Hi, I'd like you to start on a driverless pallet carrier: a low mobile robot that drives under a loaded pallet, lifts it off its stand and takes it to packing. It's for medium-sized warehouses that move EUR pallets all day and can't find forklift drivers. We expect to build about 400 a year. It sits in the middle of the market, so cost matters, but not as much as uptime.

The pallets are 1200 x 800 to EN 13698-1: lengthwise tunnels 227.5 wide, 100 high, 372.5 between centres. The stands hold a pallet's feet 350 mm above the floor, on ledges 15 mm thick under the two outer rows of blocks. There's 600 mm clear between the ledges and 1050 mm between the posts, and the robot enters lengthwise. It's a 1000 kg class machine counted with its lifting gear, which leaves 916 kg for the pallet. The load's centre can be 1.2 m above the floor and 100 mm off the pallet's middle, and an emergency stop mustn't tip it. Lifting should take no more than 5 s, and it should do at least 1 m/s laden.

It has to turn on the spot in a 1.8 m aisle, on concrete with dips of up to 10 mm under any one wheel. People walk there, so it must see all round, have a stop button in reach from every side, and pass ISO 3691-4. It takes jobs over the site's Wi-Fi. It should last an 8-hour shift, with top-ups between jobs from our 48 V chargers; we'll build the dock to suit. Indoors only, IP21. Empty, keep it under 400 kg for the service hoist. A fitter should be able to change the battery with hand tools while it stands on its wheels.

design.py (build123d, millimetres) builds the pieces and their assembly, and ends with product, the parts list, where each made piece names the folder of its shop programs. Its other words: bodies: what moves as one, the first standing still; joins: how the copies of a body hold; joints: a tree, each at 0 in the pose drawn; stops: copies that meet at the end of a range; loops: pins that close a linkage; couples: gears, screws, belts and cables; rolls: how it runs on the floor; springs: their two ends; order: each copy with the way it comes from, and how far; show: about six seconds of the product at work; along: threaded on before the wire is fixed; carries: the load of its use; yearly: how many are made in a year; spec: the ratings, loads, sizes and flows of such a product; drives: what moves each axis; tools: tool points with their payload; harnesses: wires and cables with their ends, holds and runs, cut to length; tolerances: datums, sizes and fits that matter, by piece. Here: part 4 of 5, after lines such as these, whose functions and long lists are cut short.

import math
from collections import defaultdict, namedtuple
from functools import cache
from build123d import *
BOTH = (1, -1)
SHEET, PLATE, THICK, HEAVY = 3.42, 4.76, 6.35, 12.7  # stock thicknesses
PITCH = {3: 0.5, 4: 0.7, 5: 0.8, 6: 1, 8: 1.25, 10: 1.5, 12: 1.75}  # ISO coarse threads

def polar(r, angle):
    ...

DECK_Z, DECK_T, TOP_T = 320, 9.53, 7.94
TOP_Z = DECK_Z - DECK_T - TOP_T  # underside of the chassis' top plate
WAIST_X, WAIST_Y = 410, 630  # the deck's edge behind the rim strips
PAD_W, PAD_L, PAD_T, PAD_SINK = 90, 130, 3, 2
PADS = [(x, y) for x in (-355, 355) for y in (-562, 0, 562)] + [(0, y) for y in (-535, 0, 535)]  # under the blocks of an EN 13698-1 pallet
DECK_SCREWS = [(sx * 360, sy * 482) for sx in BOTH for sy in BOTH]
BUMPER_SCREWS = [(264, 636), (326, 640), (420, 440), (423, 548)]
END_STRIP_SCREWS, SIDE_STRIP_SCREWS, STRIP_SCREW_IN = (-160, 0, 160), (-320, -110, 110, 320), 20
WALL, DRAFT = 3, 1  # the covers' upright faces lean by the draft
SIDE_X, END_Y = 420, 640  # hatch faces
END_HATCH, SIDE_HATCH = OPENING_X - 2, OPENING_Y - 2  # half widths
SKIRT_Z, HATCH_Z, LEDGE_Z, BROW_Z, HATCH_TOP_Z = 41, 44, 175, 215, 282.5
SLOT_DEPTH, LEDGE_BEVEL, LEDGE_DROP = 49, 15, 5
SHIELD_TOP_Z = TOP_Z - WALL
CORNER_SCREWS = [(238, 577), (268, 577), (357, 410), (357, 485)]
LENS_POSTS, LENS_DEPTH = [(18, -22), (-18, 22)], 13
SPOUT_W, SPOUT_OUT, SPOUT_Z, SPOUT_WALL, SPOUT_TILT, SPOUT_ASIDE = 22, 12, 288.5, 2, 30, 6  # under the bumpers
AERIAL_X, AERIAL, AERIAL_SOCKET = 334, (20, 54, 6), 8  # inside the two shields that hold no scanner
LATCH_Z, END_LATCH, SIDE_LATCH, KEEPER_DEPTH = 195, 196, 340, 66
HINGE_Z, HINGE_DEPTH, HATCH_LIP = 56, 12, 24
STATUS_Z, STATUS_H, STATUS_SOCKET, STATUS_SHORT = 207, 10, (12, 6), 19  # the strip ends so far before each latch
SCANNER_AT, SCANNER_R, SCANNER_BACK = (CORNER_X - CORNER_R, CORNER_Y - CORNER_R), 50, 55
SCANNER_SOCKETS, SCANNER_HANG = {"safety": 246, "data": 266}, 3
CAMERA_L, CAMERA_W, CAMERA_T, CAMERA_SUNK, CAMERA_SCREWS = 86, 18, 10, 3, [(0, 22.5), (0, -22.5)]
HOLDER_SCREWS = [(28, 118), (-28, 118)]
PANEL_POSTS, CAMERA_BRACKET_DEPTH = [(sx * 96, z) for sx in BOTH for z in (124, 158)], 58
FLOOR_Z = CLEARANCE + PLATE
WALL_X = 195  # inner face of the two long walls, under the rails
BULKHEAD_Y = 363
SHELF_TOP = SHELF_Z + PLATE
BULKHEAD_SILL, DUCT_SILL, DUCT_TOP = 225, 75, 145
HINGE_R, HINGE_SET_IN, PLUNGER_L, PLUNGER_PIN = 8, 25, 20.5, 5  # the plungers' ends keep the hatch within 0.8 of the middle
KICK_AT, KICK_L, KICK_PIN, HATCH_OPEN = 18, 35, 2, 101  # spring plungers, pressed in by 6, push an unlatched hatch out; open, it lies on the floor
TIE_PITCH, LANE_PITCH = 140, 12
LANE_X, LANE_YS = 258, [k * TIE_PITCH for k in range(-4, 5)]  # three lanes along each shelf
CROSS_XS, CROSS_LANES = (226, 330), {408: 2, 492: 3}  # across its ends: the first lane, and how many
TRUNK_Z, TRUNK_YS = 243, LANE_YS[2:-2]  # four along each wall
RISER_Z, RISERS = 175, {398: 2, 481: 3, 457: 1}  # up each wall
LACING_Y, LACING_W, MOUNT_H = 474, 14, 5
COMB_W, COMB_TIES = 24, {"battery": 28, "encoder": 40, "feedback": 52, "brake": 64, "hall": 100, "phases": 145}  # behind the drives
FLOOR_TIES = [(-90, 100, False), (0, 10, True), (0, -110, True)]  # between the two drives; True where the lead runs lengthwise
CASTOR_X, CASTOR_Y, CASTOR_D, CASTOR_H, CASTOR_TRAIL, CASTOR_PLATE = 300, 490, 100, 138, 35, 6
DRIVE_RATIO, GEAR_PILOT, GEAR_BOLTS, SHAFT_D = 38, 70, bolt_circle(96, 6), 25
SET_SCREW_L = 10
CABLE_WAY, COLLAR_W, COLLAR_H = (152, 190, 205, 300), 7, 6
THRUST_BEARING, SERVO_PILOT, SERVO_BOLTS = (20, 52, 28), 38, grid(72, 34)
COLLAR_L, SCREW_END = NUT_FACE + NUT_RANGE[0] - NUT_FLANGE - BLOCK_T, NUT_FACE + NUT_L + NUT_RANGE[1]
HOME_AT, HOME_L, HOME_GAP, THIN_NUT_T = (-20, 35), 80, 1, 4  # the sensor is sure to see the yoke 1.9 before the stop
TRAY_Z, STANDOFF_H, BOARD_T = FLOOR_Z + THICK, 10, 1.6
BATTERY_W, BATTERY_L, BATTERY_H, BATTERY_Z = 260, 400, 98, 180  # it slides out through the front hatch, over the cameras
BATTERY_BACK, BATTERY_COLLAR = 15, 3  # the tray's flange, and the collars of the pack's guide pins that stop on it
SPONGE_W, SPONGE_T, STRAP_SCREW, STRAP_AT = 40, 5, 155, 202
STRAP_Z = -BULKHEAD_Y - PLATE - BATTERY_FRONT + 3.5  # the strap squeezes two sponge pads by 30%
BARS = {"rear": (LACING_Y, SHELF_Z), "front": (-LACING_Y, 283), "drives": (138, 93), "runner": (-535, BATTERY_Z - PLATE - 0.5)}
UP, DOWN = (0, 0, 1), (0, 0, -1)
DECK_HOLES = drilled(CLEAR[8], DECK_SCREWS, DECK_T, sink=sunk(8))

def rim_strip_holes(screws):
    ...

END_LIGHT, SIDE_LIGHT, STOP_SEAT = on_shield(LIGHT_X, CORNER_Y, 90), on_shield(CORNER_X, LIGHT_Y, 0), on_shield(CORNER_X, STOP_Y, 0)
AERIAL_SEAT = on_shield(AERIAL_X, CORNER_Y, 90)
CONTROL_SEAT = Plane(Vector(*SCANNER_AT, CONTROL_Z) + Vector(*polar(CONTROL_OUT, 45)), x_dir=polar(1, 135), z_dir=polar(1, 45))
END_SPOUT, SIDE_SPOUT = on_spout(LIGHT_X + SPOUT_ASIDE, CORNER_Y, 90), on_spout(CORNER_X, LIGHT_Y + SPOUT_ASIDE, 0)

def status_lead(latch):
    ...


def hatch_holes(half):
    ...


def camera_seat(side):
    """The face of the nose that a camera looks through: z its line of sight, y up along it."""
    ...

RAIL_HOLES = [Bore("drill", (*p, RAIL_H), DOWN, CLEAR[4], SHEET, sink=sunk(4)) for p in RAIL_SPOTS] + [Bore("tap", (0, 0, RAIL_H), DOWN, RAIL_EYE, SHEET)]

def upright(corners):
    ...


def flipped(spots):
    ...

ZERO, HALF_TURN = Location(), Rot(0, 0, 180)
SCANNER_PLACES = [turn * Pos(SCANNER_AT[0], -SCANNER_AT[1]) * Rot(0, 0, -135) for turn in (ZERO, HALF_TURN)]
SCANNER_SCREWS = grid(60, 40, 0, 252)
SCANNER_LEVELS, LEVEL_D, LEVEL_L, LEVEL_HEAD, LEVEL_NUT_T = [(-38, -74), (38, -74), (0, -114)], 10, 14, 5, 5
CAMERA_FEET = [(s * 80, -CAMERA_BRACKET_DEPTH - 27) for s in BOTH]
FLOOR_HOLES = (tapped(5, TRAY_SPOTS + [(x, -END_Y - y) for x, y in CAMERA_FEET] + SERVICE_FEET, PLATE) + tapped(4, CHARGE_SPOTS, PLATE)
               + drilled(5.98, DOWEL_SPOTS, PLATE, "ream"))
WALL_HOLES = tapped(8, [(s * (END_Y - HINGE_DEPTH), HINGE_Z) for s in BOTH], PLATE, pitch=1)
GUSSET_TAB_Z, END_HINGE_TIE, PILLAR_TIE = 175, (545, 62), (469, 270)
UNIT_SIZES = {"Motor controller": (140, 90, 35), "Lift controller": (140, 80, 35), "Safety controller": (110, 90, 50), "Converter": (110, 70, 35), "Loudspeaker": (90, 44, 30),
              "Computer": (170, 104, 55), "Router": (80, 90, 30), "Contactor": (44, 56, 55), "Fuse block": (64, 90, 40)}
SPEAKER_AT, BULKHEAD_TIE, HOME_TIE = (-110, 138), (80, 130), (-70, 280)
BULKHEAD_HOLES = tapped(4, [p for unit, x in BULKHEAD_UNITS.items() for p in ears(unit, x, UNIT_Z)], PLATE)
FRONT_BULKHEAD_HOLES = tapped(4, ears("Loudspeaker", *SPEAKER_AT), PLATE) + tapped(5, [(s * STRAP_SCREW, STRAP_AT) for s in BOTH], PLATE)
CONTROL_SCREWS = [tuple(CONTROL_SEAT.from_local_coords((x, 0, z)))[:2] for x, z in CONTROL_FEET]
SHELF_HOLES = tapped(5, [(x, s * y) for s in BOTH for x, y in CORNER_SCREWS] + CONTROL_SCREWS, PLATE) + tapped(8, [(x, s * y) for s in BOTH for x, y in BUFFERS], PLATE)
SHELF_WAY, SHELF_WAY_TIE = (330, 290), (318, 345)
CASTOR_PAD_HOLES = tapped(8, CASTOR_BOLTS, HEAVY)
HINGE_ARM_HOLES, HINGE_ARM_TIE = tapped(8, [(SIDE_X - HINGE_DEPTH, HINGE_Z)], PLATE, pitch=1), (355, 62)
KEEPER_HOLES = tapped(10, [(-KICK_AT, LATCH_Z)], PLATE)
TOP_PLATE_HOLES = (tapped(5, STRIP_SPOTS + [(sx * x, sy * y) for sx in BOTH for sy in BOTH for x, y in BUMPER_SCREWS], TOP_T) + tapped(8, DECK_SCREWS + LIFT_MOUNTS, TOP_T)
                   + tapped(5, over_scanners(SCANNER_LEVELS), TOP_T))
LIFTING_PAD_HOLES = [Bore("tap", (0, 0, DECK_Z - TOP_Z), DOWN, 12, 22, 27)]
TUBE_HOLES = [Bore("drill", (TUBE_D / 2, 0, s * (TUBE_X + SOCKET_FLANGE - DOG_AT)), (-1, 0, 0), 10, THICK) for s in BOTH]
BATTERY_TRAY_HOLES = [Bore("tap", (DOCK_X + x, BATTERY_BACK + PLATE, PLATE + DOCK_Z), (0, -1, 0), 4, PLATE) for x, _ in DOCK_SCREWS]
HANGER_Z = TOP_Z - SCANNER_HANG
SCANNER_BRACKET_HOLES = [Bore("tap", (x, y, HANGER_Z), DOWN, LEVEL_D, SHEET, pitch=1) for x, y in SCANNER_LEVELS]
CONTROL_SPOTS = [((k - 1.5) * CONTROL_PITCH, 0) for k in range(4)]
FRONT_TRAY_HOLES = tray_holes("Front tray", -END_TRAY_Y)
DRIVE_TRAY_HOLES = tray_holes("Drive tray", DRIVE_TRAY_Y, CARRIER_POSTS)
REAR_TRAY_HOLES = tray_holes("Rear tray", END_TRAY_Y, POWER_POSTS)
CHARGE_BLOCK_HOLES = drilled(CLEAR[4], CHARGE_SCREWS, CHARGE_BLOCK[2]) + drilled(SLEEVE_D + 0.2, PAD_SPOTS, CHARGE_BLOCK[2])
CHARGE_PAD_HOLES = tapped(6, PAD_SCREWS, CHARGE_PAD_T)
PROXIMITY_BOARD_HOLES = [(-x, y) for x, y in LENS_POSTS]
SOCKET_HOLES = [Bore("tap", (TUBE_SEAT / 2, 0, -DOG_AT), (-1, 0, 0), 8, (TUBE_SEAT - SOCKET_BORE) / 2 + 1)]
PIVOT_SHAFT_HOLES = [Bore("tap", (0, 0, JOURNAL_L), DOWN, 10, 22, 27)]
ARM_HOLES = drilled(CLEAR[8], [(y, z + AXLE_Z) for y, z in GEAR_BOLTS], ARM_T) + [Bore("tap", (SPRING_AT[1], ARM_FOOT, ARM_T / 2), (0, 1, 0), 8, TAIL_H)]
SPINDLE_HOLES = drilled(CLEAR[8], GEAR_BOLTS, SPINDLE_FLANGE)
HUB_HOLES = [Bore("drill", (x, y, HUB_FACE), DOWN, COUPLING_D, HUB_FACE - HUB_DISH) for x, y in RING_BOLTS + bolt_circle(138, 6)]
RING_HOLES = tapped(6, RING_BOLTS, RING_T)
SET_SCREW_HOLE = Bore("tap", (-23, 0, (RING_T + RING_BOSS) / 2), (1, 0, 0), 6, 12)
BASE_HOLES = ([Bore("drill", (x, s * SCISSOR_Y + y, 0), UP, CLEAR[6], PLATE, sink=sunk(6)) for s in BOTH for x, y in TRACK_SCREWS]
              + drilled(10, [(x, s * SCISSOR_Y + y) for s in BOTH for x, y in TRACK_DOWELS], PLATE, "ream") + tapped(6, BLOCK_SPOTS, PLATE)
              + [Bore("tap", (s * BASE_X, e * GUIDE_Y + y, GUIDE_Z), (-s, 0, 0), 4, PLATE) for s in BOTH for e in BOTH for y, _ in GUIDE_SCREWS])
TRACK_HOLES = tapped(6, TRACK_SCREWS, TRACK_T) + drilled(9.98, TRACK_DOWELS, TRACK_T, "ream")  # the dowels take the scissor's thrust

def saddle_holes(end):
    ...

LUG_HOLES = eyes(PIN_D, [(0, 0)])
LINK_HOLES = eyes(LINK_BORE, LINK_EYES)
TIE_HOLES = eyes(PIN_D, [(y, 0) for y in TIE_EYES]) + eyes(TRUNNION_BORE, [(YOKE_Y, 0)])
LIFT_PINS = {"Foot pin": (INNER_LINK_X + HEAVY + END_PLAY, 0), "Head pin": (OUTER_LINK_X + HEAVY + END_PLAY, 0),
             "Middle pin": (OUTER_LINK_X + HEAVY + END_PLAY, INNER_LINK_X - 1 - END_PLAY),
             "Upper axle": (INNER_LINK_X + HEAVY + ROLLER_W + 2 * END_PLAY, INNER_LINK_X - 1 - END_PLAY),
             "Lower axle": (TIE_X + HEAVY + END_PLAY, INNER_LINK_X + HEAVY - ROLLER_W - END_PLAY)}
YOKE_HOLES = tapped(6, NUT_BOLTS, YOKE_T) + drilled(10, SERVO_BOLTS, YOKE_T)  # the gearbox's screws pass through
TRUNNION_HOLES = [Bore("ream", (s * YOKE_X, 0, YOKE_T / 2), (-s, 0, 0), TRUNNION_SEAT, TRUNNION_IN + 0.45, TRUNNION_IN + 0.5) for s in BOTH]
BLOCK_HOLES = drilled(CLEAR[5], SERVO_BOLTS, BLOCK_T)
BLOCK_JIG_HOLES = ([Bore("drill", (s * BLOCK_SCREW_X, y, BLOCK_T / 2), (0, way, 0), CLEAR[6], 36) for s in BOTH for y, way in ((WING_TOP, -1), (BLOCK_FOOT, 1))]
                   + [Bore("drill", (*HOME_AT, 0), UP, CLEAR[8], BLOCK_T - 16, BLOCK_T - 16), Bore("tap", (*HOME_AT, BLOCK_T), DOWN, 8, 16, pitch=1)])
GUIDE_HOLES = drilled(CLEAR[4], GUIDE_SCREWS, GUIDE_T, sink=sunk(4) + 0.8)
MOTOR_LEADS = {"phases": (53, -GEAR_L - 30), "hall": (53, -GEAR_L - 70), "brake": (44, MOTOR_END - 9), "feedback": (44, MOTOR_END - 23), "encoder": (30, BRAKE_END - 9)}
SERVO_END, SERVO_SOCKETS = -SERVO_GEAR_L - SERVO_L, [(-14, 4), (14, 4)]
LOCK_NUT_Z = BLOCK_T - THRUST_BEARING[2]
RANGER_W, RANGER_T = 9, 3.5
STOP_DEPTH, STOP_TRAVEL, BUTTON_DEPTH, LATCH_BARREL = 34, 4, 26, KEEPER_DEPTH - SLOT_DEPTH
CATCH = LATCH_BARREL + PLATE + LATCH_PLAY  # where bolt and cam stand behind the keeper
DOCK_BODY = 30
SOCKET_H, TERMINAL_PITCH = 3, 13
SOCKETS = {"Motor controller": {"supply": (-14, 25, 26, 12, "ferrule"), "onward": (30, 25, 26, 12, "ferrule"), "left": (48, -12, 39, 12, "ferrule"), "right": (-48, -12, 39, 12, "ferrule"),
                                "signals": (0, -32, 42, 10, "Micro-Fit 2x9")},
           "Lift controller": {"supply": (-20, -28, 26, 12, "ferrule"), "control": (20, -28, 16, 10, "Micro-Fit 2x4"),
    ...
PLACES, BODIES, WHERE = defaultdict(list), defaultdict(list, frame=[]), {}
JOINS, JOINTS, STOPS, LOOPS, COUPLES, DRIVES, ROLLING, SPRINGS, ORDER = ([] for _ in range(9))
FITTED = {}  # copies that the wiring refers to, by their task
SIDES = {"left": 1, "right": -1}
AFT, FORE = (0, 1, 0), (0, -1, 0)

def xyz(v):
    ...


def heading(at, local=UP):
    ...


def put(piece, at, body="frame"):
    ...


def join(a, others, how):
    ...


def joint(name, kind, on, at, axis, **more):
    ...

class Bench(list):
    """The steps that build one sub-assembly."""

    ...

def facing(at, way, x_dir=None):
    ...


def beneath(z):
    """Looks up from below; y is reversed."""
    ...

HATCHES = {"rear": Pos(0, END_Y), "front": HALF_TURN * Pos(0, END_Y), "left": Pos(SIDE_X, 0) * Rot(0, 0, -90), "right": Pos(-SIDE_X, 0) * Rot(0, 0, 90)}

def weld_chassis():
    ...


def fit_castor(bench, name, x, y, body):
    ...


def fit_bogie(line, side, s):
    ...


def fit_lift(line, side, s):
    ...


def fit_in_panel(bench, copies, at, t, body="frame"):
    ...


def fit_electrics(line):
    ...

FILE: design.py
def fit_sensors(line):
    for name, at in zip(("front", "rear"), SCANNER_PLACES):
        bench = Bench()
        bench.fit(put("Scanner bracket", at))
        bench.fit(put("Laser scanner", at), heading(at, AFT))
        bench.screws("Button screw M5x10", at * Plane.XZ.offset(SCANNER_BACK + SHEET).location, SCANNER_SCREWS)
        spots = flipped(SCANNER_LEVELS)
        for n, spot in enumerate(spots, 1):
            jack = Bench()
            jack.fit(put("Levelling screw", at * beneath(TOP_Z) * Pos(*spot)))
            jack.fit(put("Levelling nut", at * beneath(HANGER_Z - SHEET) * Pos(*spot)), UP, 15)
            bench.fit(jack.done(f"{name} scanner level {n}"), DOWN, 10)
        line.fit(bench.done(f"{name} scanner"), path=[[0, 0, -4], heading(at, (0, 200, 0))])
        for spot in spots[::-1]:
            way_out = heading(at, (math.copysign(160, spot[0]), 80, 0))
            line.screws("Hex bolt M5x25", at * beneath(TOP_Z - LEVEL_L - LEVEL_HEAD), [spot], via=[way_out])
    bench, at = Bench(), HATCHES["front"]
    behind = at * Plane.XZ.offset(CAMERA_BRACKET_DEPTH + SHEET).location
    bench.fit(put("Camera holder", at))
    for s in BOTH:
        seat = at * camera_seat(-s).offset(-CAMERA_SUNK).location
        FITTED["camera", s] = bench.fit(put("Depth camera", seat), heading(seat))
        bench.screws("Cap screw M3x8", seat * beneath(-CAMERA_T - 4), CAMERA_SCREWS)
    bench.fit(put("Camera bracket", at), AFT)
    bench.screws("Tapping screw 4.2x13", behind, HOLDER_SCREWS)
    bench.fit(put("Camera panel", at), FORE)
    bench.screws("Tapping screw 4.2x13", behind, PANEL_POSTS)
    line.fit(bench.done("cameras"), FORE, 120)
    line.screws("Cap screw M5x8", at * Pos(0, 0, FLOOR_Z + SHEET), CAMERA_FEET)


CONTROLS = ("Halt button", "Resume button", "Power button", "Mode key")
CORNERS = {"rear left": (1, 1), "front left": (1, -1), "front right": (-1, -1), "rear right": (-1, 1)}


def in_corner(plane, sx, sy):
    """A seat of the rear left shield, taken to another corner."""
    (x, y, z), (nx, ny, nz) = plane.origin, plane.z_dir
    return facing((sx * x, sy * y, z), (sx * nx, sy * ny, nz), (-sy * ny, sx * nx, 0))


def fit_strips(line):
    for name, at in HATCHES.items():
        edge, spots = at * Pos(0, WAIST_Y - END_Y), SIDE_STRIP_SCREWS if name in SIDES else END_STRIP_SCREWS
        line.fit(put("Side rim" if name in SIDES else "End rim", edge), heading(at, AFT))
        line.screws("Washer button screw M5x10", edge * beneath(SHIELD_TOP_Z), [(x, STRIP_SCREW_IN) for x in spots])


def fit_bumpers(line):
    for sx, sy in CORNERS.values():
        line.fit(put("Scanner bumper" if sx != sy else "Bumper", ZERO if sx > 0 else HALF_TURN), path=[[sx * 60, sy * 60, 0]])
        line.screws("Washer button screw M5x10", beneath(SHIELD_TOP_Z), [(sx * x, -sy * y) for x, y in BUMPER_SCREWS])


def fit_controls(line):
    keys, at = Bench(), CONTROL_SEAT.location
    keys.fit(put("Control panel", at))
    for piece, spot in zip(CONTROLS, CONTROL_SPOTS):
        fit_in_panel(keys, put(piece, at * Pos(*spot)), at * Pos(*spot), SHEET)
    line.fit(keys.done("control panel"), heading(at), 150)
    FITTED["bare corners"] = line.screws("Cap screw M5x8", Pos(0, 0, SHELF_TOP + SHEET), CONTROL_SCREWS)[0]


def fit_corner(line, name, sx, sy):
    """Cover and shield drop by 20 and pull off along the diagonal, with the robot on its wheels."""
    bench, turn, scanner = Bench(), ZERO if sx > 0 else HALF_TURN, sx != sy
    shield = bench.fit(put("Scanner shield" if scanner else "Control shield" if sx > 0 else "Shield", turn))
    for face, seat, above, hand in (("end", END_LIGHT, END_SPOUT, 1), ("side", SIDE_LIGHT, SIDE_SPOUT, -1)):
        lamp, at = Bench(), in_corner(seat, sx, sy) * Rot(0, 0, 0 if hand * sx * sy > 0 else 180)  # the plugs lie away from the corner
        lens = lamp.fit(put("Lens", at))
        back = at * Pos(0, 0, -LENS_DEPTH) * Rot(0, 180, 0)
        FITTED["board", name, face] = lamp.fit(put("Proximity board", back), heading(back))
        lamp.screws("Tapping screw 2.9x9.5", back * Pos(0, 0, BOARD_T), PROXIMITY_BOARD_HOLES)
        bench.fit(lamp.done(f"{name} {face} light"), path=[heading(back, (0, 0, 8)), [0, 0, 90]])
        at = in_corner(above, sx, sy)
        FITTED["sensor", name, face] = bench.fit(put("Proximity sensor", at), heading(at, DOWN), 25)
        join(shield, [lens, FITTED["sensor", name, face]], "glue")
    if not scanner:
        at = in_corner(AERIAL_SEAT, sx, sy) * beneath(-WALL)
        FITTED["aerial", sy] = bench.fit(put("Aerial", at), heading(at), 20)
        join(shield, [FITTED["aerial", sy]], "glue")
    at = in_corner(STOP_SEAT, sx, sy)
    button = fit_in_panel(bench, [put("Stop switch", at), put("Stop mushroom", at, f"{name} stop")], at, WALL)
    joint(f"{name} stop", "slide", "frame", at.position, heading(at, DOWN), range=[0, STOP_TRAVEL], holds_by=button)
    FITTED["stop", name] = button[0]
    way_in = [[0, 0, -20], [sx * 150, sy * 150, 0]]
    line.fit(bench.done(f"{name} shield"), path=way_in)
    line.fit(put("Scanner cover" if scanner else "Corner cover", turn), path=way_in)
    line.screws("Washer cap screw M5x12", beneath(BROW_Z - WALL), [(sx * x, -sy * y) for x, y in CORNER_SCREWS])


def fit_hatch(line, name, at):
    bench, is_side = Bench(), name in SIDES
    half, latch = (SIDE_HATCH, SIDE_LATCH) if is_side else (END_HATCH, END_LATCH)
    body, undone = f"{name} hatch", 90 if is_side else 4
    on_slot = lambda x, z: at * facing((x, -SLOT_DEPTH, z), AFT, (-1, 0, 0))
    door = bench.fit(put("Side hatch" if is_side else body.capitalize(), at, body))
    catches = {k: put("Latch cam" if is_side else "Latch bolt", on_slot(k * latch, LATCH_Z), f"{name} latch {n}") for n, k in enumerate(BOTH, 1)}
    joint(body, "hinge", "frame", (at * Pos(0, -HINGE_DEPTH, HINGE_Z)).position, heading(at, (-1, 0, 0)), range=[0, HATCH_OPEN],
          after={f"{name} latch {n}": undone for n in (1, 2)}, holds_by=[catches[1], FITTED["keeper", name, 1]])
    strip = bench.fit(put("Side status strip" if is_side else "End status strip", on_slot(0, STATUS_Z), body), heading(at, AFT))
    mount = bench.fit(put("Tie mount", at * facing((-status_lead(latch), -WALL, 100), FORE, UP), body), heading(at, FORE))
    join(door, [strip, mount], "glue")
    bench.fit([put("Panel nut", WHERE[catch] * Pos(0, 0, -WALL), body) for catch in catches.values()], heading(at, FORE))
    line.fit([put("Kick plunger", on_slot(k * (latch - KICK_AT), LATCH_Z) * Pos(0, 0, -WALL)) for k in BOTH], heading(at, AFT), 40)
    hinges = {k: at * facing((k * (half - HINGE_SET_IN), -HINGE_DEPTH, HINGE_Z), (k, 0, 0)) for k in BOTH}
    for place in hinges.values():
        line.fit(put("Thin nut", place * Pos(0, 0, PLATE)), path=[heading(place, (0, 0, 10)), heading(at, (0, 60, 0))])
    line.fit(bench.done(body), heading(at, AFT), 100)
    for n, k in enumerate(BOTH, 1):
        place, seat = hinges[k], WHERE[catches[k]]
        line.fit(put("Hinge pin", place), path=[heading(place, (0, 0, -HINGE_SET_IN - 1)), heading(at, (0, -22, 0)), [0, 0, -70]])
        shell = [put(piece, seat, body) for piece in (["Turn latch"] if is_side else ["Push latch", "Latch button"])]
        line.fit([*shell, catches[k]], heading(seat), 90, turn={"at": xyz(seat.position), "axis": heading(seat), "angle": 90})  # it is turned into its nut
        joint(f"{name} latch {n}", "hinge" if is_side else "slide", body, (seat * Pos(0, 0, -8 if is_side else -CATCH - 2)).position, heading(seat) if is_side else UP,
              range=[0, undone], holds_by=[catches[k], shell[0]])
    FITTED["hatch", name] = strip, mount


def fit_battery(line):
    line.fit(put("Battery", Pos(0, BATTERY_BACK - BATTERY_COLLAR, BATTERY_Z)), FORE, 720)
    clamp, at = Bench(), facing((0, -BULKHEAD_Y - PLATE, STRAP_AT), FORE, (1, 0, 0))
    strap = clamp.fit(put("Battery strap", at))
    join(strap, clamp.fit([put("Battery pad", at * Pos(s * ((BATTERY_W - SPONGE_W) / 2 - 10), 0, STRAP_Z - SPONGE_T)) for s in BOTH], AFT, 30), "glue")
    line.fit(clamp.done("battery strap"), FORE, 300)
    line.screws("Cap screw M5x8", at * Pos(0, 0, SHEET), [(s * STRAP_SCREW, 0) for s in BOTH])


def lay_out():
    line = Bench()
    line.fit(weld_chassis())
    for side, s in SIDES.items():
        fit_bogie(line, side, s)
    fit_electrics(line)
    fit_strips(line)
    fit_sensors(line)
    fit_bumpers(line)
    fit_controls(line)
    for name, (sx, sy) in CORNERS.items():
        fit_corner(line, name, sx, sy)
    for side, s in SIDES.items():
        fit_castor(line, f"rear {side}", s * CASTOR_X, CASTOR_Y, "frame")
    fit_battery(line)
    for name, at in HATCHES.items():
        fit_hatch(line, name, at)
    deck = line.fit(put("Deck", Pos(0, 0, DECK_Z - DECK_T)), UP)
    line.screws("Sunk screw M8x20", Pos(0, 0, DECK_Z), DECK_SCREWS)
    join(deck, line.fit([put("Deck pad", Pos(x, y, DECK_Z - PAD_SINK)) for x, y in PADS], UP), "glue")
    join(deck, line.fit([put("Cable collar", Pos(s * sum(CABLE_WAY[:2]) / 2, sum(CABLE_WAY[2:]) / 2, DECK_Z)) for s in BOTH], UP), "glue")
    for side, s in SIDES.items():
        fit_lift(line, side, s)
    ORDER.extend(line)


lay_out()

# ---------------------------------------------------------------- Wiring
# The power button wakes the pack's management, which switches its 48 V on. At the next press the computer shuts down and has it switch off: nothing stays live.
# 48 V, battery, 100 A: disconnect, fuse block. From there the charging socket and the pads (through Contactor-1), 40 A each, and the drives, 60 A.
# 48 V switched, through Contactor-2 and -3 in series: motor controller (43 A from a low pack, 100 A for 3 s) and lift controller (2 x 7 A), which work in turn.
# These two contactors break the plus only; the drives' 0 V runs unbroken to the fuse block.
# 24 V, converter, 10 A: the power board fuses it for computer and safety controller, 4 A each, and for carrier board, lift control and lights, 2 A each;
# the panel's buttons have 0.5 A of their own. Both drive controllers have their logic on this 24 V, so they count on through every stop.
# That logic is isolated from their power stages: no signal ground can carry a motor's current.
# Wheel motors: phases from the motor controller; Hall sensors, encoder, brake and its switch by a cable each to the carrier board.
# Lift motors: power and brake by one cable, the absolute multi-turn encoder by another, to the lift controller.
# Each rail's sensor for "down" goes to the safety controller on two channels. Unless both rails are down it allows 0.3 m/s, and it stops travel and lift if they differ for 0.5 s.
# The safety controller reads scanners, stop ring, mode key, brake release and brake switches, and each wheel's speed twice, by encoder and by Hall sensors.
# Its 24 V test outputs feed the brake switches; the carrier board only listens, through dividers.
# It picks the scanners' fields by speed and direction, and it alone feeds the four brakes.
# A scanner stops the drives on a watched ramp of 1 m/s2, then takes torque (STO) and brake supply; a stop button also drops both contactors.
# The brake release is only an input: the wheel brakes open with torque off and both contactors proven open, and close at any stop button or above 0.3 m/s.
# The scanners' range data reach the computer through the router. Cameras and loudspeaker hang on the computer.
# The router's two aerials lie outside the metal chassis, behind the plastic of opposite corners.
# CAN, 125 kbit/s, with its resistors on the power board and in the computer: battery, controllers and the eight proximity boards, four with a status strip.
CAN, WAKE, WHEEL_STO, LIFT_SAFE = ["CANH", "CANL"], ["WAKE", "WAKE_RETURN"], ["STO_A", "STO_B"], ["LIFT_STO_A", "LIFT_STO_B", "+24V_HOLD", "GND"]
HANDS = {"left": "L", "right": "R"}
PINS = {"inlet": ["+24V_IN", "GND"], "computer": ["+24V_COMPUTER", "GND", *CAN], "safety": ["+24V_SAFETY", "GND", *CAN, "RESUME", "MODE", *LIFT_SAFE],
        "carrier": ["+24V_CARRIER", "GND", *CAN, *WAKE], "battery": [*CAN, "GND", *WAKE],
        "lift control": ["+24V_LIFT", "GND", "RS485_A", "RS485_B", *LIFT_SAFE], "lights": ["+24V_LIGHTS", "GND", *CAN], "range": ["+3V3", "GND", "SDA", "SCL"],
        "buttons": ["HALT", "GND", "RESUME", "+24V_PANEL", *WAKE, "MODE", "+24V_PANEL"], "brake release": ["RELEASE_TEST_A", "RELEASE_NO", "RELEASE_TEST_B", "RELEASE_NC"],
        "strip": ["+24V_LIGHTS", "STRIP_R", "STRIP_G", "STRIP_B"], "charge coil": ["+24V_CARRIER", "CHARGE_COIL", "CHARGE_MIRROR", "GND"]}
for side, hand in HANDS.items():
    PINS |= {f"{side} hall": ["+5V", "GND", *(f"HALL_{hand}{p}" for p in "UVW")], f"{side} encoder": ["+5V", "GND", *(f"ENCODER_{hand}{p}" for p in "AB")],
             f"{side} brake": ["+24V_BRAKE", f"BRAKE_{hand}"], f"{side} feedback": [f"FEEDBACK_{hand}", f"TEST_{hand}"]}
PINS["signals"] = ["+24V_CARRIER", "GND", *PINS["right hall"][2:], "ENABLE", *PINS["left hall"][2:], *PINS["right encoder"][2:], *CAN, "GND", *PINS["left encoder"][2:], *WHEEL_STO]
PINS["drives"] = ["+24V_BRAKE", "GND", *(net for side in HANDS for net in (*PINS[f"{side} encoder"][2:], *PINS[f"{side} hall"][3:], *PINS[f"{side} feedback"])), *WHEEL_STO]

# The boards' sockets from J1 on: pins, plug family, place and turn
BOARD_SOCKETS = {
    "Power board": {use: (use, *seat, 180 * (use == "safety")) for use, seat in {
        "inlet": ("Mini-Fit", -62, 15), "computer": ("Mini-Fit", 64, -4), "safety": ("Micro-Fit", -8, 30), "carrier": ("Micro-Fit", 16, -28), "lift control": ("Micro-Fit", 48, -32),
        "lights": ("JST PH", 55, 30), "buttons": ("JST PH", 22, 32)}.items()},
    "Carrier board": {use: (use, *seat, 0) for use, seat in {
        "carrier": ("Micro-Fit", 101, 22), "signals": ("Micro-Fit", 0, 22),
        **{f"{side} {use}": (family, s * x, 0) for use, family, x in (("hall", "JST XH", 84), ("encoder", "JST XH", 40), ("brake", "JST XH", 67), ("feedback", "JST PH", 55))
           for side, s in SIDES.items()}, "charge coil": ("Micro-Fit", -76, 22), "drives": ("Micro-Fit", 77, 22), "battery": ("JST PH", -25, 0)}.items()},
    "Proximity board": {"in": ("lights", "JST PH", -18, -11, 90), "out": ("lights", "JST PH", -18, 15, 90), "strip": ("strip", "JST PH", -18, 2, 90),
                        "range": ("range", "JST SH", -11, 0, 90)}}

ACROSS, COLOURS = (1, 0, 0), ["red", "black", "yellow", "green", "blue", "white", "grey", "orange"]
HARNESSES, WALLS, BULKHEADS = [], FITTED["walls"], FITTED["bulkheads"]
FREE_LENGTHS = {  # from end to hold to end, but for the stretches along a lane
    "Contactor feed": [100], "Contactor link": [105], "Motor supply": [155], "Motor return": [205], "Lift supply": [150], "Socket lead": [210], "Charge lead": [140],
    "Converter feed": [135], "Board feed": [180], "Drive signals": [100], "Charge coil": [165], "Safety supply": [155], "Lift control": [150, 215],
    "First coil": [155], "Second coil": [90], "Computer network": [160], "Router supply": [145], "Left camera": [185], "Right camera": [190],
    "Left lift power": [260], "Left lift encoder": [310], "Right lift power": [260], "Right lift encoder": [310], "Battery lead": [280, 205, 190],
    "Battery data": [160, 70], "Fuse feed": [120], "Pad leads": [265, 145, 125, 110, 110], "Left phases": [97, 240], "Left hall": [92, 75],
    "Left encoder": [115, 69], "Left brake": [104, 69], "Left feedback": [99, 70], "Right phases": [97, 240], "Right hall": [92, 75], "Right encoder": [115, 69],
    "Right brake": [104, 69], "Right feedback": [99, 70], "Drive safety": [195, 180], "Carrier supply": [110, 195], "Brake release": [250],
    "Computer supply": [130, 185, 180, 145, 200], "Safety network": [77, 240, 195, 110], "Sound": [85], "Front scanner": [120, 340],
    "Front scanner data": [205, 110], "Rear scanner": [200, 185], "Rear scanner data": [130, 295, 70, 165, 115], "Stop ring 1": [150, 115, 85],
    "Stop ring 2": [90, 155, 155, 90], "Stop ring 3": [85, 115, 140, 130, 115, 85], "Stop ring 4": [90, 155, 155, 90], "Stop ring 5": [85, 115, 145, 165],
    "Control panel": [145, 105, 135, 80, 75, 75, 80], "Light chain 1": [130, 175, 80], "Light chain 2": [95, 74, 100], "Light chain 3": [90, 110, 110, 90],
    "Light chain 4": [100, 74, 90], "Light chain 5": [76, 200, 210, 80], "Light chain 6": [95, 74, 100], "Light chain 7": [90, 110, 110, 90],
    "Light chain 8": [100, 74, 90], "Rear left end range": [65], "Rear left side range": [65], "Front left end range": [65], "Front left side range": [65],
    "Front right end range": [65], "Front right side range": [65], "Rear right end range": [65], "Rear right side range": [65],
    "Rear strip": [145, 145, 140, 155, 80], "Front strip": [145, 145, 140, 155, 80], "Left strip": [145, 125, 252, 235], "Right strip": [145, 125, 252, 235],
    "Left lift home": [135, 295, 245], "Right lift home": [135, 300, 190, 215], "Front aerial": [280, 195, 180], "Rear aerial": [245, 205, 260, 145]}


def plug(copy, by, at, out=UP, row=ACROSS, **more):
    place = WHERE[copy]
    return {"on": copy, "by": by, "at": xyz((place * Pos(*at)).position), "out": heading(place, out), "row": heading(place, row), **({"pitch": TERMINAL_PITCH} if by == "ferrule" else {}), **more}


def socket(copy, name, pole=0):
    """pole: 1 or -1 for one terminal of a pair."""
    unit = copy.split("-")[0]
    x, y, _, _, by = SOCKETS[unit][name]
    return plug(copy, by, (x + pole * TERMINAL_PITCH / 2, y, UNIT_SIZES[unit][2] + SOCKET_H), keyed="labels")


def on_board(copy, name):
    return {"board": copy, "ref": f"J{list(BOARD_SOCKETS[copy.split('-')[0]]).index(name) + 1}", "keyed": "labels and lengths"}


def tie(copy, at, along=AFT):
    return {"tie": copy, "at": xyz(at), "along": xyz(along)}


def on_mount(mount):
    return tie(mount, (WHERE[mount] * Pos(0, 0, MOUNT_H + 1.8)).position, heading(WHERE[mount], ACROSS))


def in_lane(s, lane, ys):
    return [tie(FITTED["shelf", s], (s * (LANE_X + lane * LANE_PITCH), y, SHELF_TOP + 3)) for y in ys]


def cross_tie(s, row, y):
    """Across a shelf's end: row 0 is beside the wall, row 1 at the edge."""
    return tie(FITTED["shelf", s], (s * CROSS_XS[row], y, SHELF_TOP + 3), ACROSS)


def on_wall(s, y, z, along=AFT, off=3.3):
    return tie(WALLS[s], (s * (WALL_X - off), y, z), along)


def trunk(z, off=3.3):
    """Forward along the left wall, through both bulkheads."""
    return [(172, BULKHEAD_Y, z), *[on_wall(1, y, z, off=off) for y in TRUNK_YS[::-1]], (172, -BULKHEAD_Y, z)]


def on_riser(s, e, lane, off=3.3):
    return on_wall(s, e * [y + k * LANE_PITCH for y, lanes in RISERS.items() for k in range(lanes)][lane], RISER_Z, UP, off)


def on_bar(name, aside, xs, up=3, along=ACROSS):
    y, z = BARS[name]
    return [tie(FITTED["bars"][name], (x, y + aside, z + PLATE + up), along) for x in xs]


def on_sill(x, z):
    return tie(BULKHEADS[1], (x, BULKHEAD_Y + PLATE / 2, z + 3), ACROSS)


def harness(name, kind, nets, start, *way, after, d=None, cover=None, amps=0.2, colours=COLOURS):
    """One cable of diameter d, or loose wires, from start past points and holds to the last of way. The first two nets carry the amps."""
    *way, end = way
    holds, via, lengths = {}, ["a"], iter(FREE_LENGTHS.get(name, [0] * 12))
    for last, stop in zip([start, *way], [*way, {}]):
        if isinstance(last, dict):
            in_line = "tie" in last and "tie" in stop and math.isclose(math.dist(last["at"], stop["at"]), TIE_PITCH)
            via.append(TIE_PITCH + 2 if in_line else next(lengths))
        if "tie" in stop:
            holds[f"hold {len(holds) + 1}"] = stop
        via.append(list(holds)[-1] if "tie" in stop else xyz(stop) or "b")
    loads = amps if isinstance(amps, tuple) else (amps, amps, *[0.05] * len(nets))
    cores = [[net, str(k + 1), str(k + 1), colours[k % len(colours)], loads[k]] for k, net in enumerate(nets)]
    conductors = ({"cables": [{"kind": kind, "d": d, "from": "a", "to": "b", **({"cores": cores} if nets else {"amps": amps})}]} if d
                  else {"wires": [[net, f"a.{pin}", f"b.{pin}", f"{kind} {colour}", load] for net, pin, _, colour, load in cores]})
    HARNESSES.append({"name": name, "after": after, "ends": {"a": start, "b": end}, "holds": holds, "runs": [{"via": via, **({"cover": cover} if cover else {})}], **conductors})


def fan_out(name, kind, start, way, fork, branches, after, amps):
    """Sleeved wires from start to a fork, and from there to several ends, each with its nets."""
    nets = [net for _, some in branches for net in some]
    harness(name, kind, nets, start, *way, None, after=after, cover="braid", amps=amps)
    made, lengths = HARNESSES[-1], FREE_LENGTHS.get(name, [0] * 12)[-len(branches):]
    made["holds"]["b"] = fork
    made["ends"] = {"a": start} | {f"end {n}": end for n, (end, _) in enumerate(branches, 1)}
    made["runs"] += [["b", length, f"end {n}"] for n, length in enumerate(lengths, 1)]
    for wire, pin in zip(made["wires"], (f"end {n}.{k + 1}" for n, (_, some) in enumerate(branches, 1) for k in range(len(some)))):
        wire[2] = pin


def wire_power(after):
    fuses, motors = lambda *which: socket("Fuse block-1", *which), lambda *which: socket("Motor controller-1", *which)
    single = lambda name, net, *way, **more: harness(name, "10 mm2 silicone", [net], *way, after=after, amps=43, **more)
    pair = lambda name, rail, *way, mm2=10, **more: harness(name, f"{mm2} mm2 silicone", [f"+48V_{rail}", f"0V_{rail}"], *way, after=after, **{"amps": 43} | more)
    switch = lambda z: plug("Disconnect-1", "ferrule", (0, 25, z), AFT)
    pair("Battery lead", "BATTERY", plug("Battery plug-1", "ferrule", (10, 0, DOCK_BODY)), on_wall(-1, TRUNK_YS[-1], TRUNK_Z, off=9),
         (-170, 365, 256), on_wall(-1, *PILLAR_TIE, off=9), (-160, 530, 230), switch(-14), mm2=16, amps=48, cover="braid")
    harness("Battery data", "5x0.14 screened cable", PINS["battery"], plug("Battery plug-1", "JST PH 5", (-18, -14, DOCK_BODY - 8), FORE),
            *on_bar("drives", 0, [-COMB_TIES["battery"]], 2.6, AFT), on_board("Carrier board-1", "battery"), after=after, d=4.6, amps=0.05)
    pair("Fuse feed", "MAIN", switch(-46), (-146, 493, 158), fuses("in"), mm2=16, amps=48)
    single("Contactor feed", "+48V_FUSED", fuses("drives", 1), (-89, 430, 132), socket("Contactor-2", "front", 1))
    single("Contactor link", "+48V_LINK", socket("Contactor-2", "back", 1), (-36, 470, 138), socket("Contactor-3", "back", 1))
    single("Motor supply", "+48V_DRIVES", socket("Contactor-3", "front", 1), (-7, 375, 130), motors("supply", 1))
    single("Motor return", "0V_DRIVES", fuses("drives", -1), (-110, 385, 122), (-55, 345, 122), motors("supply", -1), colours=["black"])
    pair("Lift supply", "DRIVES", motors("onward"), (10, 280, 140), socket("Lift controller-1", "supply"))
    pair("Socket lead", "SOCKET", fuses("socket"), (-95, 495, 165), (-50, 535, 168), plug("Charging socket-1", "ferrule", (0, 18, -16), AFT), amps=34)
    pair("Charge lead", "CHARGE", fuses("pads"), (-150, 360, 130), socket("Contactor-1", "back"), amps=34)
    *on_floor, fork = [tie("Floor pan-1", (x, y, FLOOR_Z + 7.5), AFT if lengthwise_ else ACROSS) for x, y, lengthwise_ in FLOOR_TIES]
    rings = [({"on": screw, "by": "ring M6", "at": xyz(WHERE[screw].position), "out": AFT, "after": screw}, [net])
             for screw, net in zip(FITTED["pad screws"][1::2], ("+48V_PAD", "0V_PAD"))]
    fan_out("Pad leads", "10 mm2 silicone", socket("Contactor-1", "front"), [(-160, 230, 128), (-162, 165, 62), *on_floor], fork, rings, after, 34)
    harness("Converter feed", "AWG18", ["+48V_AUX", "GND"], fuses("converter"), (-130, 450, 165), socket("Converter-1", "in"), after=after, cover="twisted", amps=4)
    harness("Board feed", "AWG16", PINS["inlet"], socket("Converter-1", "out"), (10, 465, 165), on_board("Power board-1", "inlet"), after=after, cover="twisted", amps=7)


def wire_drives(after):
    """Each cable flexes between its gland on the bogie and its tie on the bar; the plugs see none of it."""
    for side, s in SIDES.items():
        parts = FITTED["motor", s]
        lead = lambda use, part: plug(parts[part], "lead", (0, *MOTOR_LEADS[use]), AFT)
        harness(f"{side} phases".capitalize(), "6 mm2 silicone", [f"PHASE_{HANDS[side]}{p}" for p in "UVW"], lead("phases", "stator"), *on_bar("drives", 0, [s * COMB_TIES["phases"]], 6, AFT),
                (s * 85, 235, 155), socket("Motor controller-1", side), after=after, amps=(19, 19, 19))
        for use, part, kind, d in (("hall", "stator", "5x0.14 screened cable", 4.6), ("encoder", "encoder", "4x0.14 screened cable", 4.3),
                                   ("brake", "brake", "2x0.34 cable", 4), ("feedback", "brake", "2x0.14 cable", 3.2)):
            name = f"{side} {use}"
            harness(name.capitalize(), kind, PINS[name], lead(use, part), *on_bar("drives", 0, [s * COMB_TIES[use]], d / 2 + 0.3, AFT),
                    on_board("Carrier board-1", name), after=after, d=d, amps=0.5 if use == "brake" else 0.05)
    harness("Drive signals", "AWG26", PINS["signals"], on_board("Carrier board-1", "signals"), (0, 230, 112), socket("Motor controller-1", "signals"), after=after, cover="braid", amps=0.3)
    harness("Drive safety", "AWG24", PINS["drives"], on_board("Carrier board-1", "drives"), (84, 240, 92), on_sill(88, DUCT_SILL + 2), (72, 450, 130),
            socket("Safety controller-1", "drives"), after=after, cover="braid", amps=0.9)
    harness("Charge coil", "AWG22", PINS["charge coil"], on_board("Carrier board-1", "charge coil"), (-105, 255, 135), socket("Contactor-1", "coil"), after=after, cover="braid")


def wire_controls(after):
    power, safety, computer = lambda use: on_board("Power board-1", use), lambda use: socket("Safety controller-1", use), lambda use: socket("Computer-1", use)
    sleeved = lambda name, nets, *way, amps=0.2: harness(name, "AWG22", nets, *way, after=after, cover="braid", amps=amps)
    sleeved("Safety supply", PINS["safety"], power("safety"), (94, 480, 150), safety("supply"), amps=2.7)
    sleeved("Carrier supply", PINS["carrier"], power("carrier"), (122, 415, 95), on_sill(132, DUCT_SILL + 1), (104, 240, 92), on_board("Carrier board-1", "carrier"), amps=1)
    sleeved("Lift control", PINS["lift control"], power("lift control"), (172, 405, 150), on_sill(160, DUCT_TOP + 9), (120, 310, 160), (45, 280, 172), socket("Lift controller-1", "control"), amps=1)
    harness("Brake release", "AWG24", PINS["brake release"], safety("release"), (40, 490, 195), (-30, 508, 135), (-65, 505, 125),
            plug("Brake release-1", "JST PH 4", (0, 0, -BUTTON_DEPTH), DOWN), after=after, cover="braid", amps=0.05)
    for n, use, bow in ((2, "first coil", (-25, 458, 175)), (3, "second coil", (14, 450, 155))):
        sleeved(use.capitalize(), [f"COIL_{n}", "GND", f"MIRROR_{n}", f"TEST_{n}"], safety(use), bow, socket(f"Contactor-{n}", "coil"))
    harness("Computer supply", "4x0.5 screened cable", PINS["computer"], power("computer"), on_riser(1, 1, 1), *trunk(TRUNK_Z), on_riser(1, -1, 0),
            tie(BULKHEADS[-1], (BULKHEAD_TIE[0], -BULKHEAD_Y - PLATE - 3.3, BULKHEAD_TIE[1]), ACROSS), (-20, -410, 165), computer("supply"), after=after, d=6.2, amps=2.4)
    harness("Safety network", "Cat6", (), safety("network"), *on_bar("rear", 3, [120]), (170, 440, 240), *trunk(TRUNK_Z + LANE_PITCH), on_riser(1, -1, 1),
            socket("Router-1", "safety"), after=after, d=5.5)
    harness("Computer network", "Cat6", (), computer("network"), (48, -444, 160), socket("Router-1", "computer"), after=after, d=5.5)
    sleeved("Router supply", ["+24V_ROUTER", "GND"], computer("router"), (48, -415, 135), socket("Router-1", "supply"))
    sleeved("Sound", ["SOUND_P", "SOUND_N"], computer("sound"), (-60, -432, 135), socket("Loudspeaker-1", "in"))
    for side, s in SIDES.items():
        harness(f"{side} camera".capitalize(), "USB cable", (), plug(FITTED["camera", s], "USB-C", (0, -37, -CAMERA_T), DOWN), (s * 9, -572, 80), (s * 16 - 12, -535, 135),
                (s * 20 - 20, -505, 152), computer(f"{side} camera"), after="@cameras", d=4, amps=0.5)

def wire_corners(after):
    """These are laid and tied while the corners are bare; each shield is plugged in as it is held in front of its place."""
    safety = lambda use: socket("Safety controller-1", use)
    (stop_y, light_y), alongside, end_y = CROSS_LANES, LANE_YS[1:-1], LANE_YS[-1]
    over_front = lambda edge: on_bar("front", -3 * edge, [k * TIE_PITCH + 6 * edge for k in (1, 0, -1)])
    scanner = lambda n, use, by: plug(f"Laser scanner-{n}", by, (0, -SCANNER_BACK - 10, SCANNER_SOCKETS[use]), FORE)
    for n, use, way, data_way in ((1, "front scanner", [*in_lane(1, 0, alongside[:-1]), (256, 365, 232), (WALL_X, 425, 262), (135, 478, 258)],
                                   [(WALL_X, -497, 255), on_riser(1, -1, 3)]),
                                  (2, "rear scanner", [(-WALL_X, 492, 240), *on_bar("rear", 3, [-120]), (-10, 478, 235)],
                                   [*in_lane(-1, 0, alongside[:0:-1]), (-256, -365, 236), (-WALL_X, -435, 272), *on_bar("front", 10, [-105, 35, 105], -1), on_riser(1, -1, 2)])):
        harness(use.capitalize(), "8x0.14 screened cable", ["+24V_SCANNERS", "GND", *(f"SCANNER_{n}_{line}" for line in ("OSSD1", "OSSD2", "A1", "A2", "B1", "B2"))],
                scanner(n, "safety", "M12 8"), *way, safety(use), after=after, d=5.4, amps=0.3)
        harness(f"{use} data".capitalize(), "Cat6", (), scanner(n, "data", "M12 4"), *data_way, socket("Router-1", use), after=after, d=5.5)

    ways = {"front": (-1, [(-260, -560, 262), (-192, -525, 250), on_riser(-1, -1, 4, 2), (-165, -512, 95), on_mount(FITTED["aerial mount"]), (40, -505, 110)]),
            "rear": (1, [(260, 560, 266), (192, 515, 270), on_wall(1, *PILLAR_TIE, off=2), *trunk(TRUNK_Z + 3 * LANE_PITCH, 2), (185, -440, 250), on_riser(1, -1, 5, 2), (120, -466, 135)])}
    for name, (e, way) in ways.items():
        harness(f"{name} aerial".capitalize(), "coax", (), plug(FITTED["aerial", e], "SMA", (0, 0, AERIAL_SOCKET)), *way, socket("Router-1", f"{name} aerial"), after=after, d=2.8, amps=0.05)

    stop = lambda corner, k: plug(FITTED["stop", corner], "JST PH 2", (3.5 * k, 0, -STOP_DEPTH), DOWN, AFT, keyed="both sockets are alike")
    outward = lambda s, e: [cross_tie(s, 0, e * (stop_y + LANE_PITCH)), (s * 275, e * 422, 236), cross_tie(s, 1, e * (stop_y + LANE_PITCH))]
    down_side = lambda s: [cross_tie(s, 1, s * stop_y), (s * 295, s * 380, 232), *in_lane(s, 2, TRUNK_YS[::-s]), (s * 295, -s * 380, 232), cross_tie(s, 1, -s * stop_y)]
    ring = [(safety("stops out"), (135, 455, 228), *outward(1, 1), stop("rear left", 1)),
            (stop("rear left", -1), *down_side(1), stop("front left", 1)),
            (stop("front left", -1), *outward(1, -1)[::-1], *over_front(-1), *outward(-1, -1), stop("front right", 1)),
            (stop("front right", -1), *down_side(-1), stop("rear right", 1)),
            (stop("rear right", -1), *outward(-1, 1)[::-1], *on_bar("rear", -3, [-100]), (0, 466, 220), safety("stops in"))]
    for n, way in enumerate(ring, 1):
        harness(f"Stop ring {n}", "2x0.22 cable", [f"STOP_A{n}", f"STOP_B{n}"], *way, after=after, d=4, amps=0.05)

    keys = [(plug(f"{piece}-1", "JST PH 2", (0, 0, -BUTTON_DEPTH), DOWN, AFT, keyed="labels"), PINS["buttons"][2 * k:2 * k + 2]) for k, piece in enumerate(CONTROLS)]
    fan_out("Control panel", "AWG24", on_board("Power board-1", "buttons"), [on_riser(1, 1, 3), (186, light_y, 228), cross_tie(1, 0, light_y), (280, 505, 242)],
            {"at": [330, 550, 245], "along": xyz(CONTROL_SEAT.z_dir)}, keys, after, 0.05)

    nodes = [FITTED["board", corner, face] for corner, (sx, sy) in CORNERS.items() for face in ("end", "side")[::sx * sy]]
    flank = lambda s: [cross_tie(s, 1, s * light_y), *in_lane(s, 1, alongside[::-s]), cross_tie(s, 1, -s * light_y)]
    round_corner = lambda s, e: [*in_lane(s, 2, [e * end_y]), cross_tie(s, 1, e * (light_y + 2 * LANE_PITCH))][::s * e]
    ways = [[on_riser(1, 1, 4), (186, 508, 230), *in_lane(1, 1, [end_y])], round_corner(1, 1), flank(1), round_corner(1, -1),
            [*in_lane(1, 1, [-end_y]), (WALL_X, -496, 232), *over_front(1), (-WALL_X, -496, 232), *in_lane(-1, 1, [-end_y])], round_corner(-1, -1), flank(-1), round_corner(-1, 1)]
    outlets = [on_board("Power board-1", "lights")] + [on_board(node, "out") for node in nodes]
    for n, (outlet, way, node) in enumerate(zip(outlets, ways, nodes), 1):
        harness(f"Light chain {n}", "2x2x0.22 twisted pair cable", PINS["lights"], outlet, *way, on_board(node, "in"), after=after, d=4.4, amps=1.2)
    for corner in CORNERS:
        for face in ("end", "side"):
            sensor = FITTED["sensor", corner, face]
            harness(f"{corner} {face} range".capitalize(), "AWG30", PINS["range"], plug(sensor, "lead", (0, -RANGER_W / 2, -SPOUT_WALL - RANGER_T / 2), (0, *polar(-1, SPOUT_TILT))),
                    on_board(FITTED["board", corner, face], "range"), after=sensor, amps=0.02)


def wire_hatches(after):
    """Each strip's cable plugs into its back, runs down inside its hatch and crosses to the chassis at the hinge."""
    for (name, at), corner in zip(HATCHES.items(), ("rear right", "front left", "rear left", "front right")):
        (sx, sy), (strip, mount), is_side = CORNERS[corner], FITTED["hatch", name], name in SIDES
        x = status_lead(SIDE_LATCH if is_side else END_LATCH)
        inside = lambda y, z: tuple((at * Pos(-x, y, z)).position)
        if is_side:
            up = [tie(FITTED["arm", sx, sy], (sx * HINGE_ARM_TIE[0], sy * (BULKHEAD_Y - 2), HINGE_ARM_TIE[1]), ACROSS), (sx * 339, sy * 352, 80), (sx * 337, sy * 292, 205), (sx * 326, sy * 305, 238),
                  tie(FITTED["shelf", sx], (sx * SHELF_WAY_TIE[0], sy * SHELF_WAY_TIE[1], SHELF_TOP + 2)), (sx * 325, sy * 470, 250)]
        else:
            up = [on_wall(sx, sy * END_HINGE_TIE[0], END_HINGE_TIE[1], off=2), on_riser(sx, sy, 4, 2), (sx * 188, sy * 520, 228), *in_lane(sx, 0, [sy * LANE_YS[-1]])]
        harness(f"{name} strip".capitalize(), "AWG26 flex", PINS["strip"], plug(strip, "JST PH 4", (x, 0, -2 * WALL), DOWN), inside(-72, 185), inside(-40, 150), on_mount(mount), *up,
                on_board(FITTED["board", corner, "side" if is_side else "end"], "strip"), after=after, cover="braid")


def wire_lifts():
    for side, s in SIDES.items():
        lift, hand = FITTED["lift", s], HANDS[side]
        port = lambda use: socket("Lift controller-1", f"{side} {use}")
        inner, outer = SERVO_SOCKETS[::s]
        harness(f"{side} lift power".capitalize(), "6x1 cable", [f"LIFT_{hand}_{line}" for line in ("U", "V", "W", "EARTH", "BRAKE", "0V")],
                plug(lift["servo"], "M12 power 6", (*inner, SERVO_END - 10), DOWN), (s * 162, 236, 315), (s * 135, 245, 255), (s * 70, 265, 238), port("power"),
                after=f"@{side} lift", d=8, amps=(7, 7, 7, 0, 0.3, 0.3))
        harness(f"{side} lift encoder".capitalize(), "6x0.14 screened cable", [f"LIFT_{hand}_{line}" for line in ("5V", "GND", "CLOCK", "NOT_CLOCK", "DATA", "NOT_DATA")],
                plug(lift["servo"], "M12 8", (*outer, SERVO_END - 10), DOWN), (s * 178, 255, 315), (s * 150, 262, 235), (s * 75, 275, 212), port("encoder"), after=f"@{side} lift", d=5)
        behind = ([(152, 365, 264), (136, 440, 215)] if s > 0
                  else [(-148, 365, 280), tie(BULKHEADS[1], (HOME_TIE[0], BULKHEAD_Y + PLATE + 2.2, HOME_TIE[1]), ACROSS), (25, 435, 272), (52, 455, 232)])
        harness(f"{side} lift home".capitalize(), "4x0.14 cable", [f"HOME_{hand}_{line}" for line in ("24V", "0V", "NO", "NC")], plug(lift["home"], "lead", (0, 0, -HOME_L), DOWN),
                on_mount(lift["mount"]), (s * 180, 205, 378), (s * 183, 230, 300), on_wall(s, TRUNK_YS[-1], TRUNK_Z + 2 * LANE_PITCH, off=2), *behind, socket("Safety controller-1", f"{side} home"),
                after=lift["mount"], d=3.9, amps=0.05)


wire_power("@service panel")
wire_drives("@service panel")
wire_controls("@service panel")
wire_corners(FITTED["bare corners"])
wire_hatches(FITTED["bare corners"])
wire_lifts()


# ---------------------------------------------------------------- Pieces
def thread(d, start, end, male=False, pitch=None):
    return {"male": male, "d": d, "pitch": pitch or PITCH[d], "from": xyz(start), "to": xyz(end)}


def threads_in(d, spots, start, end):
    return [thread(d, (x, y, start), (x, y, end)) for x, y in spots]


def axial(d, start, end, male=False, pitch=None):
    return [thread(d, (0, 0, start), (0, 0, end), male, pitch)]


def bought(name, material, finish, grams, threads=None):
    return {"bought": name, "material": material, "finish": finish, "grams": grams, **({"threads": threads} if threads else {})}


STEEL, COVER_PLASTIC, SHAFT_STEEL, ALUMINIUM = "structural steel S355", "PC-ABS", "alloy steel 42CrMo4", "aluminium 6061-T6"
BODY_BLACK, FRAME_GREY, RAIL_BLACK = "#25262e plastic", "#4a4d55 paint", "#2c2d35 paint"
MADE = {  # material, finish, machined holes
    "Deck": (ALUMINIUM, "#d5d5d8 paint", DECK_HOLES), "Deck pad": ("rubber NBR", "#45454b rubber", ()), "Rail grip": ("rubber NBR", "#45454b rubber", ()),
    "Rail cover": ("mild steel S235", RAIL_BLACK, RAIL_HOLES), "Rail base": ("mild steel S235", RAIL_BLACK, BASE_HOLES),
    **dict.fromkeys(["Bumper", "Scanner bumper", "Shield", "Control shield", "Scanner shield", "Corner cover", "Scanner cover", "Camera panel"], (COVER_PLASTIC, BODY_BLACK, ())),
    **dict.fromkeys(["Front hatch", "Rear hatch"], (COVER_PLASTIC, BODY_BLACK, hatch_holes(END_HATCH))), "Side hatch": (COVER_PLASTIC, BODY_BLACK, hatch_holes(SIDE_HATCH)),
    "End rim": ("ABS", BODY_BLACK, rim_strip_holes(END_STRIP_SCREWS)), "Side rim": ("ABS", BODY_BLACK, rim_strip_holes(SIDE_STRIP_SCREWS)),
    "Lens": ("PC", "white plastic", ()), "Camera holder": ("PA12", "black plastic", ()),
    **{name: (STEEL, FRAME_GREY, holes) for name, holes in {
        "Floor pan": FLOOR_HOLES, "Long wall": WALL_HOLES, "Bulkhead": BULKHEAD_HOLES, "Shelf": SHELF_HOLES, "Rib": (), "Castor gusset": (), "Castor pad": CASTOR_PAD_HOLES,
        "Hinge arm": HINGE_ARM_HOLES, "Keeper": KEEPER_HOLES, "Lacing bar": (), "Top plate": TOP_PLATE_HOLES, "Pivot tube": TUBE_HOLES, "Pivot socket": SOCKET_HOLES, "Pivot boss": (),
        "Bogie arm": ARM_HOLES}.items()},
    **{name: (STEEL, "zinc steel", holes) for name, holes in {
        "Pivot washer": (), "Roller track": TRACK_HOLES, "Front saddle": saddle_holes(-1), "Rear saddle": saddle_holes(1), "Pivot lug": LUG_HOLES, "Scissor link": LINK_HOLES,
        "Tie bar": TIE_HOLES, "Bearing retainer": (), "Stroke stop": ()}.items()},
    "Front bulkhead": (STEEL, FRAME_GREY, FRONT_BULKHEAD_HOLES), "Battery tray": ("mild steel S235", FRAME_GREY, BATTERY_TRAY_HOLES),
    **{name: ("mild steel S235", "black paint", holes) for name, holes in {
        "Battery strap": (), "Scanner bracket": SCANNER_BRACKET_HOLES, "Camera bracket": (), "Service panel": (), "Control panel": ()}.items()},
    "Front tray": (ALUMINIUM, "aluminium", FRONT_TRAY_HOLES), "Drive tray": (ALUMINIUM, "aluminium", DRIVE_TRAY_HOLES), "Rear tray": (ALUMINIUM, "aluminium", REAR_TRAY_HOLES),
    "Charging block": ("bakelite", "#4a2c1a plastic", CHARGE_BLOCK_HOLES), "Charging pad": ("copper", "nickel", CHARGE_PAD_HOLES),
    "Guide pad": ("acetal (POM)", "black plastic", GUIDE_HOLES),
    **dict.fromkeys(["Power board", "Carrier board", "Proximity board"], ("FR4", "green", ())),
    **dict.fromkeys(LIFT_PINS, (SHAFT_STEEL, "blackened steel", ())), "Pivot shaft": (SHAFT_STEEL, "blackened steel", PIVOT_SHAFT_HOLES),
    "Wheel spindle": ("steel C45", "blackened steel", SPINDLE_HOLES), "Drive ring": ("steel C45", "blackened steel", RING_HOLES + [SET_SCREW_HOLE]), "Wheel hub": ("ductile iron", "grey paint", HUB_HOLES),
    "Wheel tread": ("TPU", "#8a5a2b rubber", ()), "Nut yoke": ("steel C45", "blackened steel", YOKE_HOLES + TRUNNION_HOLES),
    "Bearing block": (ALUMINIUM, "aluminium", BLOCK_HOLES + BLOCK_JIG_HOLES), "Stop collar": (SHAFT_STEEL, "blackened steel", ()),
    "Corner rib": (STEEL, FRAME_GREY, ()), "Lifting pad": (STEEL, FRAME_GREY, LIFTING_PAD_HOLES), "Cable comb": (STEEL, FRAME_GREY, ()),
    "Cable collar": ("rubber NBR", "#45454b rubber", ()), "Battery guide": (STEEL, FRAME_GREY, ()),
    "Traction spring": ("spring steel", "black paint", ()), **dict.fromkeys(["Spring cap", "Spring seat"], (STEEL, "zinc steel", ()))}

GEARMOTOR = "brushless motor 48 V 800 W, planetary gearbox 38:1, spring brake 24 V 1 N m with switch, encoder"
SERVO = "servo motor 48 V 400 W, planetary gearbox 35:1 with hollow shaft, holding brake, absolute multi-turn BiSS encoder"
CASTOR = "twin-wheel swivel castor 100 x 30 polyurethane, plate 100 x 85, 450 kg"
BALL_SCREW = "ball screw and nut 25 x 10, thread 154 long, 29 kN dynamic, 71 kN static, ends machined to order"
STOP_BUTTON = "emergency stop switch M16 on a yellow plate, 30 mm mushroom, 2 NC between two keyed sockets, 24 V"
DISCONNECT = "rotary battery disconnect switch with detents, 2-pole, 48 V 100 A"
PUSH_LATCH, TURN_LATCH = "push-button slam latch M16", "quarter-turn cam latch M16, slotted, with detent"
WHEEL_BEARING = "double-row angular contact ball bearing 3208-2RS C3, 40 x 80 x 30.2, 48 kN dynamic, 36 kN static"
SCREW_BEARING = "double-row axial angular contact bearing 20 x 52 x 28, sealed, 26 kN dynamic, 47 kN static"
COUPLING = "pin coupling bush 20 x 16, NBR 80 Shore A, bonded on a steel sleeve 6.4 x 10 x 19"
BARREL = axial(16, -0.5, -10, True, 1)
BOUGHT = {
    "Drive gear case": bought(GEARMOTOR, "steel", "#8d9199 paint", 3400, threads_in(8, upright(GEAR_BOLTS), 0, -16)),
    "Drive gear output": bought(GEARMOTOR, "steel", "steel", 2400), "Drive stator": bought(GEARMOTOR, "aluminium", "black paint", 2900),
    "Drive rotor": bought(GEARMOTOR, "steel", "steel", 1200), "Drive brake": bought(GEARMOTOR, "steel", "zinc steel", 700), "Drive encoder": bought(GEARMOTOR, "PA6", "black plastic", 60),
    "Lift gear case": bought(SERVO, "steel", "steel", 750, threads_in(5, SERVO_BOLTS, 0, -14)), "Lift gear output": bought(SERVO, "steel", "steel", 450),
    "Lift stator": bought(SERVO, "aluminium", "black paint", 1400), "Lift rotor": bought(SERVO, "steel", "steel", 400),
    "Ball screw": bought(BALL_SCREW, "bearing steel", "steel", 690, axial(THRUST_BEARING[0], 4, LOCK_NUT_Z + 1, True, 1) + axial(12, SCREW_END, SCREW_END - 22)),
    "Ball nut": bought(BALL_SCREW, "bearing steel", "steel", 580),
    "Lock nut": bought("precision lock nut M20 x 1", "steel", "blackened steel", 36, axial(THRUST_BEARING[0], -10, 0, pitch=1)),
    "Thrust bearing inner": bought(SCREW_BEARING, "bearing steel", "steel", 110), "Thrust bearing outer": bought(SCREW_BEARING, "bearing steel", "steel", 200),
    "Wheel bearing inner": bought(WHEEL_BEARING, "bearing steel", "steel", 200), "Wheel bearing outer": bought(WHEEL_BEARING, "bearing steel", "steel", 390),
    "Track roller": bought("yoke-type needle cam follower 15 x 35 x 19", "bearing steel", "steel", 100),
    "Trunnion": bought("hardened and ground dowel pin 16 h6 x 32, steel", "bearing steel", "steel", 50), "Set screw": {"bought": f"ISO4026 M6x{SET_SCREW_L}"},
    "Track dowel": {"bought": "ISO2338 10x18"}, "Tray dowel": {"bought": "ISO2338 6x12"},
    **{f"Sunk screw {size}": {"bought": f"ISO10642 {size}", "finish": "zinc steel"} for size in ("M4x8", "M8x20")},
    "Hex bolt M10x25": bought("hexagon bolt DIN 933 M10 x 25, class 8.8, 17 across flats", "steel", "zinc steel", 27, axial(10, 0, -25, True)),
    "Link bush": bought("flanged composite bush 15 x 17 x 12, flange 23", "steel strip with sintered bronze and PTFE lining", "bronze", 5.9),
    "Trunnion bush": bought("flanged composite bush 16 x 18 x 12, flange 24", "steel strip with sintered bronze and PTFE lining", "bronze", 6.3),
    "Pivot bush": bought("flanged composite bush 40 x 44 x 26, flange 53", "steel strip with sintered bronze and PTFE lining", "bronze", 62),
    "Pin circlip": bought("shaft circlip DIN 471 15 x 1, groove 14.3 x 1.1", "spring steel", "blackened steel", 0.7) | {"flexible": True},
    "Spindle circlip": bought("shaft circlip DIN 471 40 x 1.75, groove 37.5 x 1.85", "spring steel", "blackened steel", 6) | {"flexible": True},
    "Hub circlip": bought("bore circlip DIN 472 80 x 2.5, groove 83.5 x 2.65", "spring steel", "blackened steel", 24) | {"flexible": True},
    "Drive key": bought("parallel key DIN6885 A 8 x 7 x 45, steel C45", "steel C45", "steel", 19),
    "Coupling sleeve": bought(COUPLING, "steel", "zinc steel", 7), "Coupling bush": bought(COUPLING, "rubber NBR", "black rubber", 4),
